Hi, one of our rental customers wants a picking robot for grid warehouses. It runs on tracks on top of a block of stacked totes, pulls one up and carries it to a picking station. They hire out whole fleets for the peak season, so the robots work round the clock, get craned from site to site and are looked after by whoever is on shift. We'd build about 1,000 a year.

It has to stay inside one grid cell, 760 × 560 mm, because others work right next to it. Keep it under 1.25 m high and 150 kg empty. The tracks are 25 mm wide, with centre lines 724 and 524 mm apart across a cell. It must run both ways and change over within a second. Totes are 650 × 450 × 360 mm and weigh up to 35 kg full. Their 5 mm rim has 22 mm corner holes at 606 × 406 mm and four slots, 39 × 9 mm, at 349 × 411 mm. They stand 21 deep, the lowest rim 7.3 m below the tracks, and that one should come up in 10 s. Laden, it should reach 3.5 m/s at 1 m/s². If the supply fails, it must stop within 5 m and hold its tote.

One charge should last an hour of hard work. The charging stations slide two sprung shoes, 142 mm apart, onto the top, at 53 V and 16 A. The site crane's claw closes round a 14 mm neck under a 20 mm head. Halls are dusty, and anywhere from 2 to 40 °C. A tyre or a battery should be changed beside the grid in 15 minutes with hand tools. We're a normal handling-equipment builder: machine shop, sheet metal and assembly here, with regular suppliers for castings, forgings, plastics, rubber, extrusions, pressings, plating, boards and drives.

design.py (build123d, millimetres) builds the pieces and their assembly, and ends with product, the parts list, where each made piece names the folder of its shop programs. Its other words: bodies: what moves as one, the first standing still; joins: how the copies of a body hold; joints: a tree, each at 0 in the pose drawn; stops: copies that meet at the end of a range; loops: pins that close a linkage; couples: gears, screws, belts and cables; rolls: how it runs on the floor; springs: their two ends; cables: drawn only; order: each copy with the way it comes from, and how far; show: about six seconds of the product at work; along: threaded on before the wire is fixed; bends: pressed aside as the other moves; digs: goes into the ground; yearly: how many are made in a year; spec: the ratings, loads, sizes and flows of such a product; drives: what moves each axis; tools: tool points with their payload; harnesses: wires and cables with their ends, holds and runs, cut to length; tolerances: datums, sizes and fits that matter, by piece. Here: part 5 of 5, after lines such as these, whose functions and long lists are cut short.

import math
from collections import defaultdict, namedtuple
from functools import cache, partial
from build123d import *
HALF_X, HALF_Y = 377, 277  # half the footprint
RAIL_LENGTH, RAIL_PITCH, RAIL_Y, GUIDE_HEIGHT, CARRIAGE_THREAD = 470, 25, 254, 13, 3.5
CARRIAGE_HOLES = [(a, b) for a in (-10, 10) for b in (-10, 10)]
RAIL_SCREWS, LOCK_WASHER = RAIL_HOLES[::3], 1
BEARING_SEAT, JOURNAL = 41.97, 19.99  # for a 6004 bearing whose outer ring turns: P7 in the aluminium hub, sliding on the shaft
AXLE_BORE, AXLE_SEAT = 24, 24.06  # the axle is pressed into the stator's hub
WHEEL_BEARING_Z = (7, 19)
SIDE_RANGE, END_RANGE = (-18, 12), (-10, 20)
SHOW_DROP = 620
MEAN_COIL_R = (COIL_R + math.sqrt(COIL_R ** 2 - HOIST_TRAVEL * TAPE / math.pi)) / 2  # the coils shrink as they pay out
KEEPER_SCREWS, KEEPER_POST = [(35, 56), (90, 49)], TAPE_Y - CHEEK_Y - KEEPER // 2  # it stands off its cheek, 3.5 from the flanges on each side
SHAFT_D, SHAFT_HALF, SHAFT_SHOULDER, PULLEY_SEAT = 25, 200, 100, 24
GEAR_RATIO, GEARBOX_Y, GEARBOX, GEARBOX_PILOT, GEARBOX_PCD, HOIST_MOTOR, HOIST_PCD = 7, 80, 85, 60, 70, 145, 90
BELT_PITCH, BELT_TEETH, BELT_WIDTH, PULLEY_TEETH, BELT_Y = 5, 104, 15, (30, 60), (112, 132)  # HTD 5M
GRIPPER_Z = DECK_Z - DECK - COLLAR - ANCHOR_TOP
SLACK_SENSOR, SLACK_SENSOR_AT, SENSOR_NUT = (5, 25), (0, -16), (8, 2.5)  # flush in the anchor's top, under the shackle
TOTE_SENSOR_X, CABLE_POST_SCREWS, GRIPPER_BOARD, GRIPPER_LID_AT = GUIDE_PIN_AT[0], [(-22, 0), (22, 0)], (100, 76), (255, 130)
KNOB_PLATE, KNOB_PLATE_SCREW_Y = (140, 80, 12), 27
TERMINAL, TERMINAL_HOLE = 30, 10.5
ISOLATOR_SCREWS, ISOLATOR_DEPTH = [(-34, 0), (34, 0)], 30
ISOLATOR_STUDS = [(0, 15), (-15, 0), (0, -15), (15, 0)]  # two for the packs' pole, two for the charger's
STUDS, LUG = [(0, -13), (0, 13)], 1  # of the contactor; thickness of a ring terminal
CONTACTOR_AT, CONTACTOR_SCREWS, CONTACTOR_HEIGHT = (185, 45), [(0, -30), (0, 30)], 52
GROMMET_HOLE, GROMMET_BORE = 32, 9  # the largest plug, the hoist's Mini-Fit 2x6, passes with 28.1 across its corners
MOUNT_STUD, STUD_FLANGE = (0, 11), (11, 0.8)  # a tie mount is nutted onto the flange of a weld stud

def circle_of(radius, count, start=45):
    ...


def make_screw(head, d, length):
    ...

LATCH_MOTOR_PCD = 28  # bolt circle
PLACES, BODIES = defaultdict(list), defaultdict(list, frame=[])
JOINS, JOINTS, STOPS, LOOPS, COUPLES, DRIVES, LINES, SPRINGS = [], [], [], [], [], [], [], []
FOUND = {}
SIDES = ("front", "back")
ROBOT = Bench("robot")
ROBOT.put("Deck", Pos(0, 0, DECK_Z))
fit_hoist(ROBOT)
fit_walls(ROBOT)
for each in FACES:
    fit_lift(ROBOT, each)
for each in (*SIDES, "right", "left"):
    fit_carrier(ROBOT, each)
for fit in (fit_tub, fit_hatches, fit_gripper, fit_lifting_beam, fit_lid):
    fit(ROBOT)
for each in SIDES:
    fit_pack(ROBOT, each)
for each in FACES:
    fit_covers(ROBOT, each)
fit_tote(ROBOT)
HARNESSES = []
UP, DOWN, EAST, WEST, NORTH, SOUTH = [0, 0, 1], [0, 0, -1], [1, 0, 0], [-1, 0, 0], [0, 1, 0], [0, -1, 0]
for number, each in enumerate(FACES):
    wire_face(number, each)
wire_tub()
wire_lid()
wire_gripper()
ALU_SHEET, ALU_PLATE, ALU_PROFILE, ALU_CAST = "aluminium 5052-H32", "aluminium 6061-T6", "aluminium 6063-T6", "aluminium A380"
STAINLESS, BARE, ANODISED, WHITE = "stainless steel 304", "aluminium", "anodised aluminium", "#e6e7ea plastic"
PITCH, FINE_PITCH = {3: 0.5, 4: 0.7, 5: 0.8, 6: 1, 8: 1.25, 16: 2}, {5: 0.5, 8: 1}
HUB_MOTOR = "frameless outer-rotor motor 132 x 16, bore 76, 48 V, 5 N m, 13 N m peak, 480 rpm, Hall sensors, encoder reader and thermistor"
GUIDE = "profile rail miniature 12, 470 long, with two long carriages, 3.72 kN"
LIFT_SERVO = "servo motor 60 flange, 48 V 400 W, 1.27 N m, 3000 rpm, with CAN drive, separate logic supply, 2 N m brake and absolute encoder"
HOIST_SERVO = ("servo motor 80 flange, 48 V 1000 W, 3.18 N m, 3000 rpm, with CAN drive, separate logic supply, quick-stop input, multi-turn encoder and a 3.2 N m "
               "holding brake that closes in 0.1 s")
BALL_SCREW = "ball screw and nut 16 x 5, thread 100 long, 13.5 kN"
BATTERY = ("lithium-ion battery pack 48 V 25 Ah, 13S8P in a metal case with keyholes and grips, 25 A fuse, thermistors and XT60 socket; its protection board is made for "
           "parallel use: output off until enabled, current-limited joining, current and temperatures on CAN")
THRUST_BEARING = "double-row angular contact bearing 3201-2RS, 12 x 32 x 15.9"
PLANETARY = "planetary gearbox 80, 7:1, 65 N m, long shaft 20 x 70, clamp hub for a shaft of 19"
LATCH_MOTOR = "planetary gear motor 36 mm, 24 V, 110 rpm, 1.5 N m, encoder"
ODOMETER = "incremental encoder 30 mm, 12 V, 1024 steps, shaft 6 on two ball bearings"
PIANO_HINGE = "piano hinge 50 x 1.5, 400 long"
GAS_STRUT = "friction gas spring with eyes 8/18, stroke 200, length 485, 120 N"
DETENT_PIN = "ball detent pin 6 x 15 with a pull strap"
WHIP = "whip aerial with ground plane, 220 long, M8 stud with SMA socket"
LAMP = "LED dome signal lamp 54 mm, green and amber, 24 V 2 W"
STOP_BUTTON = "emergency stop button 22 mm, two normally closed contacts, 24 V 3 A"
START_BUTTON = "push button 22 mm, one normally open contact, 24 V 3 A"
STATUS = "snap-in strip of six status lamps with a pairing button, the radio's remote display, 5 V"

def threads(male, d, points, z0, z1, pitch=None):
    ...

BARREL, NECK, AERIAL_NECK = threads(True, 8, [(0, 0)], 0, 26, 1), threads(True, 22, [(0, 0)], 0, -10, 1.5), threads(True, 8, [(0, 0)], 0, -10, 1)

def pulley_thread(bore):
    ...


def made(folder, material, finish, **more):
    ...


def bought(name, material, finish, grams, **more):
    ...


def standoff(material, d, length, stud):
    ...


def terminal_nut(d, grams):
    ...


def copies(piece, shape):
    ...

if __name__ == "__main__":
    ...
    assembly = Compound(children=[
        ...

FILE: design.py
        *copies("Set screw M5x6", make_screw("set", 5, 6)),  # Set screw M5x6
        *copies("Sunk screw M4x10", make_screw("sunk", 4, 10)),  # Sunk screw M4x10
        *copies("Sunk screw M4x12", make_screw("sunk", 4, 12)),  # Sunk screw M4x12
        *copies("Sunk screw M5x16", make_screw("sunk", 5, 16)),  # Sunk screw M5x16
        *copies("Sunk screw M6x20", make_screw("sunk", 6, 20)),  # Sunk screw M6x20
    ])

X_WHEELS = [f"{face} wheel {letter}" for face in SIDES for letter in "AB"]
Y_WHEELS = [f"{face} wheel {letter}" for face in ("left", "right") for letter in "AB"]

product = {
    "name": "Grid warehouse picking robot",
    "yearly": 1000,
    "pieces": {
        "Right post": made("right_post", ALU_PROFILE, ANODISED),
        "Left post": made("left_post", ALU_PROFILE, ANODISED),
        "Side wall": made("side_wall", ALU_SHEET, BARE),
        "End wall": made("end_wall", ALU_SHEET, BARE),
        "Deck": made("deck", ALU_PLATE, BARE),
        "Deck hatch": made("deck_hatch", ALU_SHEET, BARE),
        "Bridge": made("bridge", ALU_PLATE, BARE),
        "Knob plate": made("knob_plate", ALU_PLATE, BARE, threads=threads(False, 16, [(0, 0)], 0, KNOB_PLATE[2])),
        "Lifting knob": made("lifting_knob", "steel C45", "zinc steel", threads=threads(True, 16, [(0, 0)], -4, -32)),
        "Wheel hub": made("wheel_hub", ALU_CAST, BARE),
        "Wheel disc": made("wheel_disc", ALU_CAST, BARE),
        "Tyre": made("tyre", "rubber", "#6f6648 rubber"),  # polyurethane of 92 Shore A
        "Stator hub": made("stator_hub", ALU_CAST, BARE),
        "Wheel axle": made("wheel_axle", "steel C45", "blackened steel"),
        "Measuring wheel": made("measuring_wheel", ALU_PLATE, BARE),
        "Swing arm": made("swing_arm", "acetal (POM)", "black plastic"),
        "Spring block": made("spring_block", ALU_PROFILE, BARE),
        "Swing spring": made("swing_spring", "spring steel", "bright steel"),
        "Side carrier": made("side_carrier", ALU_PLATE, BARE),
        "End carrier": made("end_carrier", ALU_PLATE, BARE),
        "Carrier rib": made("carrier_rib", ALU_PROFILE, BARE),
        "Side bar": made("side_bar", ALU_PROFILE, BARE),
        "Top bar": made("top_bar", ALU_PROFILE, BARE),
        "Low bar": made("low_bar", ALU_PROFILE, BARE),
        "Carrier lug": made("carrier_lug", STAINLESS, "stainless steel"),
        "Cavity guide": made("cavity_guide", "HDPE", "black plastic"),
        "Battery panel": made("battery_panel", ALU_SHEET, "#dfe1e6 paint"),
        "Front wheel cover": made("front_wheel_cover", "ABS", WHITE),
        "Back wheel cover": made("back_wheel_cover", "ABS", WHITE),
        "Left lower cover": made("left_lower_cover", "ABS", WHITE),
        "Right lower cover": made("right_lower_cover", "ABS", WHITE),
        "Upper cover": made("upper_cover", "ABS", WHITE),
        "Lift housing": made("lift_housing", ALU_PLATE, BARE),
        "Bearing cap": made("bearing_cap", STAINLESS, "stainless steel"),
        "Lift arm": made("lift_arm", ALU_PLATE, BARE),
        "Lift hanger": made("lift_hanger", ALU_PLATE, BARE),
        "Nut block": made("nut_block", ALU_PLATE, BARE),
        "Right cheek": made("right_cheek", ALU_PLATE, BARE),
        "Left cheek": made("left_cheek", ALU_PLATE, BARE),
        "Jack block": made("jack_block", ALU_PLATE, BARE),
        "Tape keeper": made("tape_keeper", ALU_PLATE, BARE),
        "Spool shaft": made("spool_shaft", "steel C45", "blackened steel"),
        "Spool": made("spool", ALU_CAST, BARE),
        "Guide roller": made("guide_roller", ALU_PLATE, BARE),
        "Hoist bracket": made("hoist_bracket", ALU_PROFILE, BARE),
        "Gripper tray": made("gripper_tray", ALU_SHEET, BARE),
        "Gripper lid": made("gripper_lid", ALU_SHEET, BARE),
        "Corner shoe": made("corner_shoe", "acetal (POM)", "black plastic"),
        "Tape anchor": made("tape_anchor", ALU_PROFILE, BARE),
        "Tape spring": made("tape_spring", "spring steel", "bright steel"),
        "Slack spring": made("slack_spring", "spring steel", "bright steel"),
        "Spring seat": made("spring_seat", ALU_PLATE, BARE),
        "Tape shackle": made("tape_shackle", ALU_PROFILE, BARE),
        "Tape clamp": made("tape_clamp", STAINLESS, "stainless steel"),
        "Guide pin": made("guide_pin", "acetal (POM)", "black plastic"),
        "Latch block": made("latch_block", "acetal (POM)", "black plastic"),
        "Sensor block": made("sensor_block", "acetal (POM)", "black plastic"),
        "Latch shaft": made("latch_shaft", "stainless steel 303", "stainless steel"),
        "Latch hook": made("latch_hook", STAINLESS, "stainless steel"),
        "Latch link": made("latch_link", STAINLESS, "stainless steel"),
        "Latch crank": made("latch_crank", ALU_PLATE, BARE),
        "Motor mount": made("motor_mount", ALU_SHEET, BARE),
        "Tub": made("tub", ALU_SHEET, BARE),
        "Lid": made("lid", ALU_SHEET, BARE),
        "Strut post": made("strut_post", ALU_PLATE, BARE),
        "Charge pad": made("charge_pad", "ABS V0", WHITE),
        "Charge contact": made("charge_contact", "copper", "nickel"),
        "Power board": made("power_board", "FR4", "green"),
        "Control board": made("control_board", "FR4", "green"),
        "Drive board": made("drive_board", "FR4", "green"),
        "Gripper board": made("gripper_board", "FR4", "green"),
        "Stator stack": bought(HUB_MOTOR, "laminated silicon steel", "steel", 420),
        "Stator windings": bought(HUB_MOTOR, "copper, potted", "copper", 280),
        "Stator sensors": bought(HUB_MOTOR, "glass-epoxy board", "green", 9),
        "Magnet ring": bought(HUB_MOTOR, "steel ring with neodymium magnets", "nickel", 370),
        "Encoder ring": bought("magnetic encoder ring 72 x 58 x 1.5, axial, 128 poles", "bonded ferrite", "black", 10),
        "Bearing outer ring": {"bought": "BEARING 6004"},
        "Bearing inner ring": {"bought": "BEARING 6004"},
        "Circlip": bought("shaft circlip DIN 471 20 x 1.2, groove 19 x 1.3", "spring steel", "blackened steel", 1.3, flexible=True),
        "Blanking plug": bought("ribbed blanking plug for a 9 hole", "TPE", "black plastic", 0.3),
        "Guide rail": bought(GUIDE, "bearing steel", "ground steel", 300),
        "Guide carriage": bought(GUIDE, "bearing steel", "ground steel", 54, threads=threads(False, 3, CARRIAGE_HOLES, GUIDE_HEIGHT, GUIDE_HEIGHT - CARRIAGE_THREAD)),
        "Carriage screw M3x10": bought("socket cap screw M3 with captive spring washer, 10 long", "steel", "blackened steel", 1.0,
                                       threads=threads(True, 3, [(0, 0)], 0, LOCK_WASHER - 10)),
        "Carriage screw M3x20": bought("socket cap screw M3 with captive spring washer, 20 long", "steel", "blackened steel", 1.5,
                                       threads=threads(True, 3, [(0, 0)], 0, LOCK_WASHER - 20)),
        "Lift motor": bought(LIFT_SERVO, "aluminium", "black paint", 1530),
        "Lift motor shaft": bought(LIFT_SERVO, "steel", "bright steel", 120),
        "Ball screw": bought(BALL_SCREW, "bearing steel", "bright steel", 180, threads=threads(True, 12, [(0, 0)], 15, 26, 1)),
        "Ball nut": bought(BALL_SCREW, "bearing steel", "grey steel", 200),
        "Thrust outer ring": bought(THRUST_BEARING, "bearing steel", "ground steel", 40),
        "Thrust inner ring": bought(THRUST_BEARING, "bearing steel", "ground steel", 18),
        "Lock nut": bought("self-locking bearing nut M12x1, 19 across flats", "steel", "blackened steel", 12, threads=threads(False, 12, [(0, 0)], 0, 8, 1)),
        "Coupling": bought("backlash-free jaw coupling with clamp hubs 30 x 35, bores 10 and 14, 12.5 N m", "aluminium", "aluminium", 48),
        "Buffer": bought("self-adhesive buffer pad 12 x 10 x 3, 90 Shore A", "rubber", "black rubber", 0.4),
        "Proximity sensor": bought("inductive sensor M8x1, flush, 24 V PNP, 3 mm on all metals, with leads", "stainless steel", "nickel", 14, threads=BARREL),
        "Home sensor": bought("inductive sensor M8x1, non-flush, 24 V PNP, 6 mm on all metals, with leads", "stainless steel", "nickel", 14, threads=BARREL),
        "Tote sensor": bought("diffuse photoelectric sensor M8x1, 24 V PNP, with leads", "stainless steel", "nickel", 14, threads=BARREL),
        "Slack sensor": bought("inductive sensor M5x0.5, flush, 24 V PNP, normally closed, 1 mm on all metals, with leads", "stainless steel", "nickel", 3,
                               threads=threads(True, SLACK_SENSOR[0], [(0, 0)], 0, SLACK_SENSOR[1] - 4, FINE_PITCH[5])),
        "Sensor nut M5": bought("thin nut M5x0.5, 8 across flats", "brass", "nickel", 0.7, threads=threads(False, SLACK_SENSOR[0], [(0, 0)], 0, SENSOR_NUT[1], FINE_PITCH[5])),
        "Cell laser": bought("laser distance sensor, class 1, 12 V, two outputs", "ABS", "black plastic", 25),
        "Odometer": bought(ODOMETER, "aluminium", "black paint", 45),
        "Odometer shaft": bought(ODOMETER, "stainless steel", "bright steel", 7),
        "Measuring tyre": bought("measuring wheel ring of 4 mm cord, stretched 6% onto its seat of 46", "rubber NBR", "black rubber", 2.4),
        "Battery pack": bought(BATTERY, "aluminium", "#2f3a46 paint", 9800),
        "Hoist motor": bought(HOIST_SERVO, "aluminium", "black paint", 3570),
        "Hoist motor shaft": bought(HOIST_SERVO, "steel", "bright steel", 280),
        "Gearbox": bought(PLANETARY, "steel", "grey steel", 1790, threads=threads(False, 6, circle_of(GEARBOX_PCD / 2, 4), 0, 12)
                          + threads(False, 5, circle_of(HOIST_PCD / 2, 4), GEARBOX, GEARBOX - 12)),
        "Gearbox output": bought(PLANETARY, "steel", "bright steel", 260),
        "Gearbox input": bought(PLANETARY, "steel", "bright steel", 110),
        "Motor pulley": bought("timing pulley HTD 5M, 30 teeth, 15 mm belt, bore 20, keyway", "aluminium", "aluminium", 75, threads=pulley_thread(20)),
        "Shaft pulley": bought("timing pulley HTD 5M, 60 teeth, 15 mm belt, bore 24, keyway", "aluminium", "aluminium", 350, threads=pulley_thread(PULLEY_SEAT)),
        "Hoist belt": bought(f"high-power timing belt round-tooth 5 mm, 15 wide, endless, {BELT_TEETH * BELT_PITCH} long, {BELT_TEETH} teeth", "rubber", "black rubber", 27),
        "Key 6x22": bought("parallel key DIN 6885 A 6 x 6 x 22", "steel C45", "bright steel", 6),
        "Key 8x28": bought("parallel key DIN 6885 A 8 x 7 x 28", "steel C45", "bright steel", 12),
        "Key 6x50": bought("parallel key DIN 6885 A 6 x 6 x 50", "steel C45", "bright steel", 14),
        "Tape coil": bought("stainless spring steel tape 16 x 0.1, 9.1 m, round edges", "stainless spring steel 301", "bright steel", 115),
        "Roller bush": bought("flanged composite bush 10 x 12 x 12, flange 18", "mild steel strip with sintered bronze and PTFE lining", "tin-plated steel", 4.2),
        "Dowel 10x26": bought("ISO8734 10x26", "bearing steel", "ground steel", 16),
        "Dowel 5x12": bought("ISO8734 5x12", "bearing steel", "ground steel", 1.8),
        "Dowel 5x50": {"bought": "ISO2338 5x50"},
        "Dowel 6x20": {"bought": "ISO2338 6x20"},
        "Roller pin": bought("shoulder screw 10 x 40, M8, ISO 7379, 12.9", "steel", "blackened steel", 39, threads=threads(True, 8, [(0, 0)], 0, -13)),
        "Link pin": bought("shoulder screw 5 x 6, M4, 12.9", "steel", "blackened steel", 3.5, threads=threads(True, 4, [(0, 0)], 0, -8)),
        "Shoulder screw 6x12": bought("shoulder screw 6 x 12, M5 x 6", "stainless steel", "stainless steel", 6, threads=threads(True, 5, [(0, 0)], 0, -6)),

        "Strut pin": bought("shoulder screw 8 x 12, M6, ISO 7379, 12.9", "steel", "zinc steel", 12, threads=threads(True, 6, [(0, 0)], 0, -11)),
        "Shaft washer": bought("large washer ISO 7093 M8, 24 x 2", "steel", "zinc steel", 6),
        "Cover washer": bought("rubber washer M4, 8 x 0.8", "rubber EPDM", "grey rubber", 0.1),
        "Hook washer": bought("large washer M4, 16 x 1.2", "stainless steel", "stainless steel", 2),
        "Square washer": bought("square washer M4, 20 x 20 x 1.5", "stainless steel", "stainless steel", 4.5),
        "Cable reel": bought("spring cable reel with slip ring, 8.5 m of flat cable 4 x 0.5 mm2, 24 V 4 A", "PA6", "#d8a400 plastic", 1300),
        "Cable post": bought("flat cable termination with strain relief and socket", "PA6", "black plastic", 30, threads=threads(False, 4, CABLE_POST_SCREWS, 0, 10)),
        "Latch motor": bought(LATCH_MOTOR, "zinc steel", "grey zinc steel", 227),
        "Latch gearbox": bought(LATCH_MOTOR, "steel and zinc", "steel", 181.7, threads=threads(False, 3, circle_of(LATCH_MOTOR_PCD / 2, 4), 0, -7)),
        "Latch motor shaft": bought(LATCH_MOTOR, "steel C45", "steel", 11),
        "Hinge lower leaf": bought(PIANO_HINGE, "stainless steel", "stainless steel", 165),
        "Hinge upper leaf": bought(PIANO_HINGE, "stainless steel", "stainless steel", 145),
        "Strut rod": bought(GAS_STRUT, "steel", "chrome", 115),
        "Strut tube": bought(GAS_STRUT, "steel", "black paint", 158),
        "Strut washer": bought("penny washer M6, 35 x 2", "steel", "zinc steel", 15),
        "Washer M6": {"bought": "ISO7089 M6"},
        "Lid pin": bought(DETENT_PIN, "stainless steel", "blackened steel", 12),
        "Pull strap": bought(DETENT_PIN, "TPE", "black rubber", 3.5),
        "Tote": bought("grid storage tote 650 x 450 x 360, with gripper slots and corner holes in its rim", "PP", "#d9d8d0 plastic", 3400, prop=True),
        "Clinch nut": {"bought": "CLINCH M6"},
        "Lamp base": bought(LAMP, "PC", "black plastic", 35, threads=NECK),
        "Lamp dome": bought(LAMP, "PC", "#58ff8c plastic", 20),
        "Stop button": bought(STOP_BUTTON, "PA6", "chrome", 35, threads=NECK),
        "Stop button head": bought(STOP_BUTTON, "PA6", "#a0282c plastic", 8),
        "Start button": bought(START_BUTTON, "PA6", "chrome", 30, threads=NECK),
        "Start button head": bought(START_BUTTON, "PA6", "black plastic", 5),
        "Isolator": bought("two-pole battery isolator switch 60 V 100 A, panel mount, four M6 studs, auxiliary contact with leads", "PA6-GF30", "black plastic", 190,
                           threads=threads(True, 6, ISOLATOR_STUDS, -ISOLATOR_DEPTH, -ISOLATOR_DEPTH - 9)),
        "Radio": bought("5 GHz radio modem, 24 V 5 W, CAN, with a fail-safe stop receiver that has two relay contacts; stud mount, with a socket and aerial leads", "PC", "black plastic", 220, threads=NECK),
        "Status strip": bought(STATUS, "PC", "black plastic", 9),
        "Status button": bought(STATUS, "PC", "#b8402c plastic", 1),
        "Lid plug 22": bought("snap-in blanking plug for a 22 hole", "PA6", "black plastic", 1.2),
        "Lid plug 14": bought("snap-in blanking plug for a 14 hole", "brass", "nickel", 4),
        "Rod aerial": bought("rod aerial 5 GHz, 160 long, M8 stud with SMA socket", "TPE", "black plastic", 28, threads=AERIAL_NECK),
        "Whip aerial": bought(WHIP, "steel", "black plastic", 30, threads=AERIAL_NECK),
        "Whip ground plane": bought(WHIP, "aluminium", "aluminium", 45),
        "Panel nut": bought("panel nut M22x1.5", "brass", "nickel", 9, threads=threads(False, 22, [(0, 0)], 0, 5, 1.5)),
        "Fan": bought("fan 40 x 10, 24 V 1.2 W", "PBT", "black plastic", 15),
        "Brake resistor": bought("aluminium-housed braking resistor 2.2 ohm, 100 W, 5 kJ pulse, with thermal fuse and leads", "aluminium", "aluminium", 190),
        "Contactor": bought("sealed DC contactor 100 A 200 V, coil 24 V 3 W, M6 studs", "PBT", "black plastic", 200,
                            threads=threads(True, 6, STUDS, CONTACTOR_HEIGHT, CONTACTOR_HEIGHT + 9)),
        "Grommet": bought(f"split cable grommet for a {GROMMET_HOLE} hole, bore {GROMMET_BORE}", "rubber EPDM", "black rubber", 8),
        "Carrier grommet": bought(f"split cable grommet for a {GROMMET_HOLE} hole in 6 plate, flared bore {GROMMET_BORE}", "rubber EPDM", "black rubber", 12),
        "Small grommet": bought(f"split cable grommet for a {GROMMET_HOLE} hole, bore 5", "rubber EPDM", "black rubber", 9),
        "Tie mount": bought("screw-down cable tie mount for M4, 23 x 14", "PA6", "white plastic", 1),
        "Weld stud": bought("large-flange weld stud M4 x 8 for thin sheet", "aluminium 5754", "aluminium", 0.4, threads=threads(True, 4, [(0, 0)], STUD_FLANGE[1], 8)),
        "Standoff M3x6": standoff("brass", 3, 6, 6),
        "Standoff M4x31": standoff("brass", 4, 31, 6),
        "Standoff M4x40": standoff("brass", 4, 40, 6),
        "Keeper standoff": standoff("steel", 5, KEEPER_POST, 8),
        "Terminal post": standoff("brass", 4, TERMINAL, 8),
        "Insulating pillar": bought("nylon pillar M4 x 20, tapped at both ends", "PA6", "white plastic", 1, threads=threads(False, 4, [(0, 0)], 0, 9) + threads(False, 4, [(0, 0)], 20, 11)),
        "Pillar M4x60": bought("hexagon pillar M4 x 60, tapped at both ends", "aluminium", "aluminium", 8, threads=threads(False, 4, [(0, 0)], 0, 9) + threads(False, 4, [(0, 0)], 60, 51)),
        "Clinch standoff": {"bought": "STANDOFF M3x10"},
        "Rivet 4x3.5": {"bought": "RIVET 4x3.5"},
        "Rivet 4x6": {"bought": "RIVET 4x6"},
        "Thin nut M8": {"bought": "ISO4035 M8x1"},
        "Nut M3": {"bought": "ISO4032 M3"},
        "Nut M4": {"bought": "ISO4032 M4"},
        "Nut M5": {"bought": "ISO4032 M5"},
        "Nut M6": {"bought": "ISO4032 M6"},
        "Nut M16": {"bought": "ISO4032 M16"},
        "Terminal nut M4": terminal_nut(4, 1),
        "Terminal nut M6": terminal_nut(6, 3),
        "Button screw M3x6": {"bought": "ISO7380 M3x6"},
        "Button screw M3x8": {"bought": "ISO7380 M3x8"},
        "Button screw M3x12": {"bought": "ISO7380 M3x12"},
        "Button screw M3x16": {"bought": "ISO7380 M3x16"},
        "Button screw M3x20": {"bought": "ISO7380 M3x20"},
        "Button screw M4x8": {"bought": "ISO7380 M4x8"},
        "Button screw M4x10": {"bought": "ISO7380 M4x10"},
        "Button screw M4x12": {"bought": "ISO7380 M4x12"},
        "Button screw M5x8": {"bought": "ISO7380 M5x8"},
        "Button screw M5x14": {"bought": "ISO7380 M5x14"},
        "Button screw M5x16": {"bought": "ISO7380 M5x16"},
        "Button screw M6x10": {"bought": "ISO7380 M6x10"},
        "Button screw M6x12": {"bought": "ISO7380 M6x12"},
        "Button screw M6x16": {"bought": "ISO7380 M6x16"},
        "Button screw M6x20": {"bought": "ISO7380 M6x20"},
        "Button screw M8x16": {"bought": "ISO7380 M8x16"},
        "Cap screw M3x10": {"bought": "ISO4762 M3x10"},
        "Cap screw M4x6": {"bought": "ISO4762 M4x6"},
        "Cap screw M4x10": {"bought": "ISO4762 M4x10"},
        "Cap screw M4x12": {"bought": "ISO4762 M4x12"},
        "Cap screw M4x16": {"bought": "ISO4762 M4x16"},
        "Cap screw M5x12": {"bought": "ISO4762 M5x12"},
        "Cap screw M5x16": {"bought": "ISO4762 M5x16"},
        "Cap screw M5x20": {"bought": "ISO4762 M5x20"},
        "Cap screw M6x10": {"bought": "ISO4762 M6x10"},
        "Cap screw M6x18": {"bought": "ISO4762 M6x18"},
        "Cap screw M6x20": {"bought": "ISO4762 M6x20"},
        "Cap screw M6x25": {"bought": "ISO4762 M6x25"},
        "Hexagon screw M6x45": {"bought": "ISO4017 M6x45"},
        "Levelling screw": bought("socket cap screw M6, 80 long, with a nylon locking patch", "steel", "blackened steel", 20, threads=threads(True, 6, [(0, 0)], -56, -80)),
        "Set screw M4x6": {"bought": "ISO4026 M4x6"},
        "Set screw M4x10": {"bought": "ISO4026 M4x10"},
        "Set screw M5x6": {"bought": "ISO4026 M5x6"},
        "Sunk screw M4x10": {"bought": "ISO10642 M4x10"},
        "Sunk screw M4x12": {"bought": "ISO10642 M4x12"},
        "Sunk screw M5x16": {"bought": "ISO10642 M5x16"},
        "Sunk screw M6x20": {"bought": "ISO10642 M6x20"},
    },
    "tolerances": {"Wheel hub": {"features": [{"at": [BEARING_SEAT / 2, 0, WHEEL_BEARING_Z[1]], "size": "JS7"}]},
                   "Stator hub": {"features": [{"at": [AXLE_BORE / 2, 0, 0], "size": "H7"}]},
                   "Wheel axle": {"features": [{"at": [AXLE_SEAT / 2, 0, 0], "size": "js6"}]}},
    "bodies": BODIES,
    "joins": JOINS,
    "joints": JOINTS,
    "stops": STOPS,
    "loops": LOOPS,
    "couples": COUPLES,
    "springs": SPRINGS,
    "digs": [copy for body, group in BODIES.items() if body.split()[-1] in ("gripper", "seat", "end", "hooks", "latch", "link", "tote") for copy in group],  # they go down into a cell of the grid
    "bends": [[f"Pull strap-{k}", f"Strut {part}-1"] for k in (3, 4) for part in ("tube", "rod")],  # the back straps give way to the strut as their pins are drawn
    "drives": DRIVES,
    "tools": [{"on": "Gripper tray-1", "at": [0, 0, GRIPPER_Z], "payload_kg": 35}],
    "rolls": {"along": [1, 0, 0], "wheels": [[name, FOUND[name, "tyre"]] for name in X_WHEELS + ["back measuring wheel"]]},
    # Supply rails: all under 60 V and isolated from the frame, so nothing is earthed
    #   PACK, BAT 48 V: two packs of 25 Ah in parallel, 30 A main fuse, first pole of the isolator on the lid; 28 A, held to 40 A peak. Each pack has a 25 A fuse and a
    #   management board, which keeps its socket dead until the isolator's auxiliary contact closes, limits the current between unequal packs, and reports on CAN
    #   STANDBY 48 V, 2.7 A: BAT through a 4 A fuse, ahead of the contactor, for the logic, sensors and brakes of all nine drives, so a stop loses no position
    #   +48V: BAT through the contactor; it feeds the power stages alone, so the precharge through a PTC reaches 95% in 0.3 s; a fuse for each carrier (15 A),
    #   the hoist (25 A) and each lift (10 A); over 56 V a chopper switches in the braking resistor ("Brake resistor"). Hoist, lifts and wheels work in turn
    #   CHARGE 53.3 V (4.1 V a cell, which leaves room for braking), 16 A: roof contacts, second pole of the isolator ("Charge link"), 20 A fuse,
    #   and a relay that closes only on a sensed charger ("Lid power")
    #   +24V, fused at 2 A, and +24V_GRIP, fused at 3 A and led through both stop relays: two converters of 3.5 A on the power board, each with a fuse at its input too;
    #   +24V_SENSE: the gripper's sensors, behind a resettable fuse of 0.5 A; +12V and +3V3, 0.5 A: converters on the boards that use them
    # Loads and inputs, their drivers, and the harnesses that reach them
    #   8 hub motors with Hall sensors, encoder and thermistor: two 100 V bridges on each drive board ("... wheel A, B", "... feed")
    #   2 cell lasers, 2 measuring wheels: sensor port of each drive board ("... sensor")
    #   4 lift servos with brake and encoder: their own CAN drives ("... lift"), which read two end sensors each ("... end sensors")
    #   hoist servo with brake and encoder: its own CAN drive ("Hoist"); home sensor and cable reel: control board ("Deck")
    #   2 latch motors with encoder, 4 hook sensors, 2 tote sensors, 4 slack sensors: gripper board ("... latch", "... hook sensors", "... tote sensor", "... slack sensors"),
    #   which has its own supply and CAN bus in the reel's flat cable ("Gripper supply"); the hoist runs only while that board reports
    #   contactor coil, 2 fans: control board ("Fans and coil"); lamp, radio, start button: control board ("Lid signals")
    #   stop button and the radio's stop receiver: their contacts in series feed two relays ("Lid signals"), which a watchdog reset drops too. At once these cut the latches'
    #   supply and the torque of wheels and lifts, and order the hoist's quick stop: 0.22 s from full speed, then 0.1 s under torque while its brake closes.
    #   Two more relays, held by capacitors for 0.4 to 2 s, then drop the hoist's torque and the contactor. The hoist's brake is shut whenever it stands.
    #   Without torque or supply the brakes of hoist and lifts close, and relays on the drive boards fall shut and short each hub motor through
    #   three resistors: the laden robot stops from 4 m/s in about 4 m, and counts its cells meanwhile
    "cables": LINES,
    "harnesses": HARNESSES,
    "order": ROBOT.steps,
    "show": [
        {"move": {"left lift": END_RANGE[1], "right lift": END_RANGE[1]}, "seconds": 0.5},
        {"move": {"roll": 760}, "seconds": 1.2},
        {"move": {"left lift": 0, "right lift": 0}, "seconds": 0.4},
        {"move": {"front lift": SIDE_RANGE[1], "back lift": SIDE_RANGE[1]}, "seconds": 0.4},
        {"move": {name: 400 for name in Y_WHEELS}, "seconds": 1},
        {"move": {"front lift": 0, "back lift": 0}, "seconds": 0.4},
        {"move": {"right spools": math.degrees(SHOW_DROP / MEAN_COIL_R)}, "seconds": 1.2},
        {"move": {"left latch": 180, "right latch": 180}, "seconds": 0.4},
        {"move": {"right spools": 0, "tote": SHOW_DROP}, "seconds": 1.2},
    ],
    "spec": {"size": [2 * HALF_X, 2 * HALF_Y, 1105], "grams": 135000, "volts": 48,
             "loads": [{"on": "Lifting knob-1", "newtons": 1700, "way": UP}, {"on": "Latch hook-1", "newtons": 350, "way": DOWN}]},
}
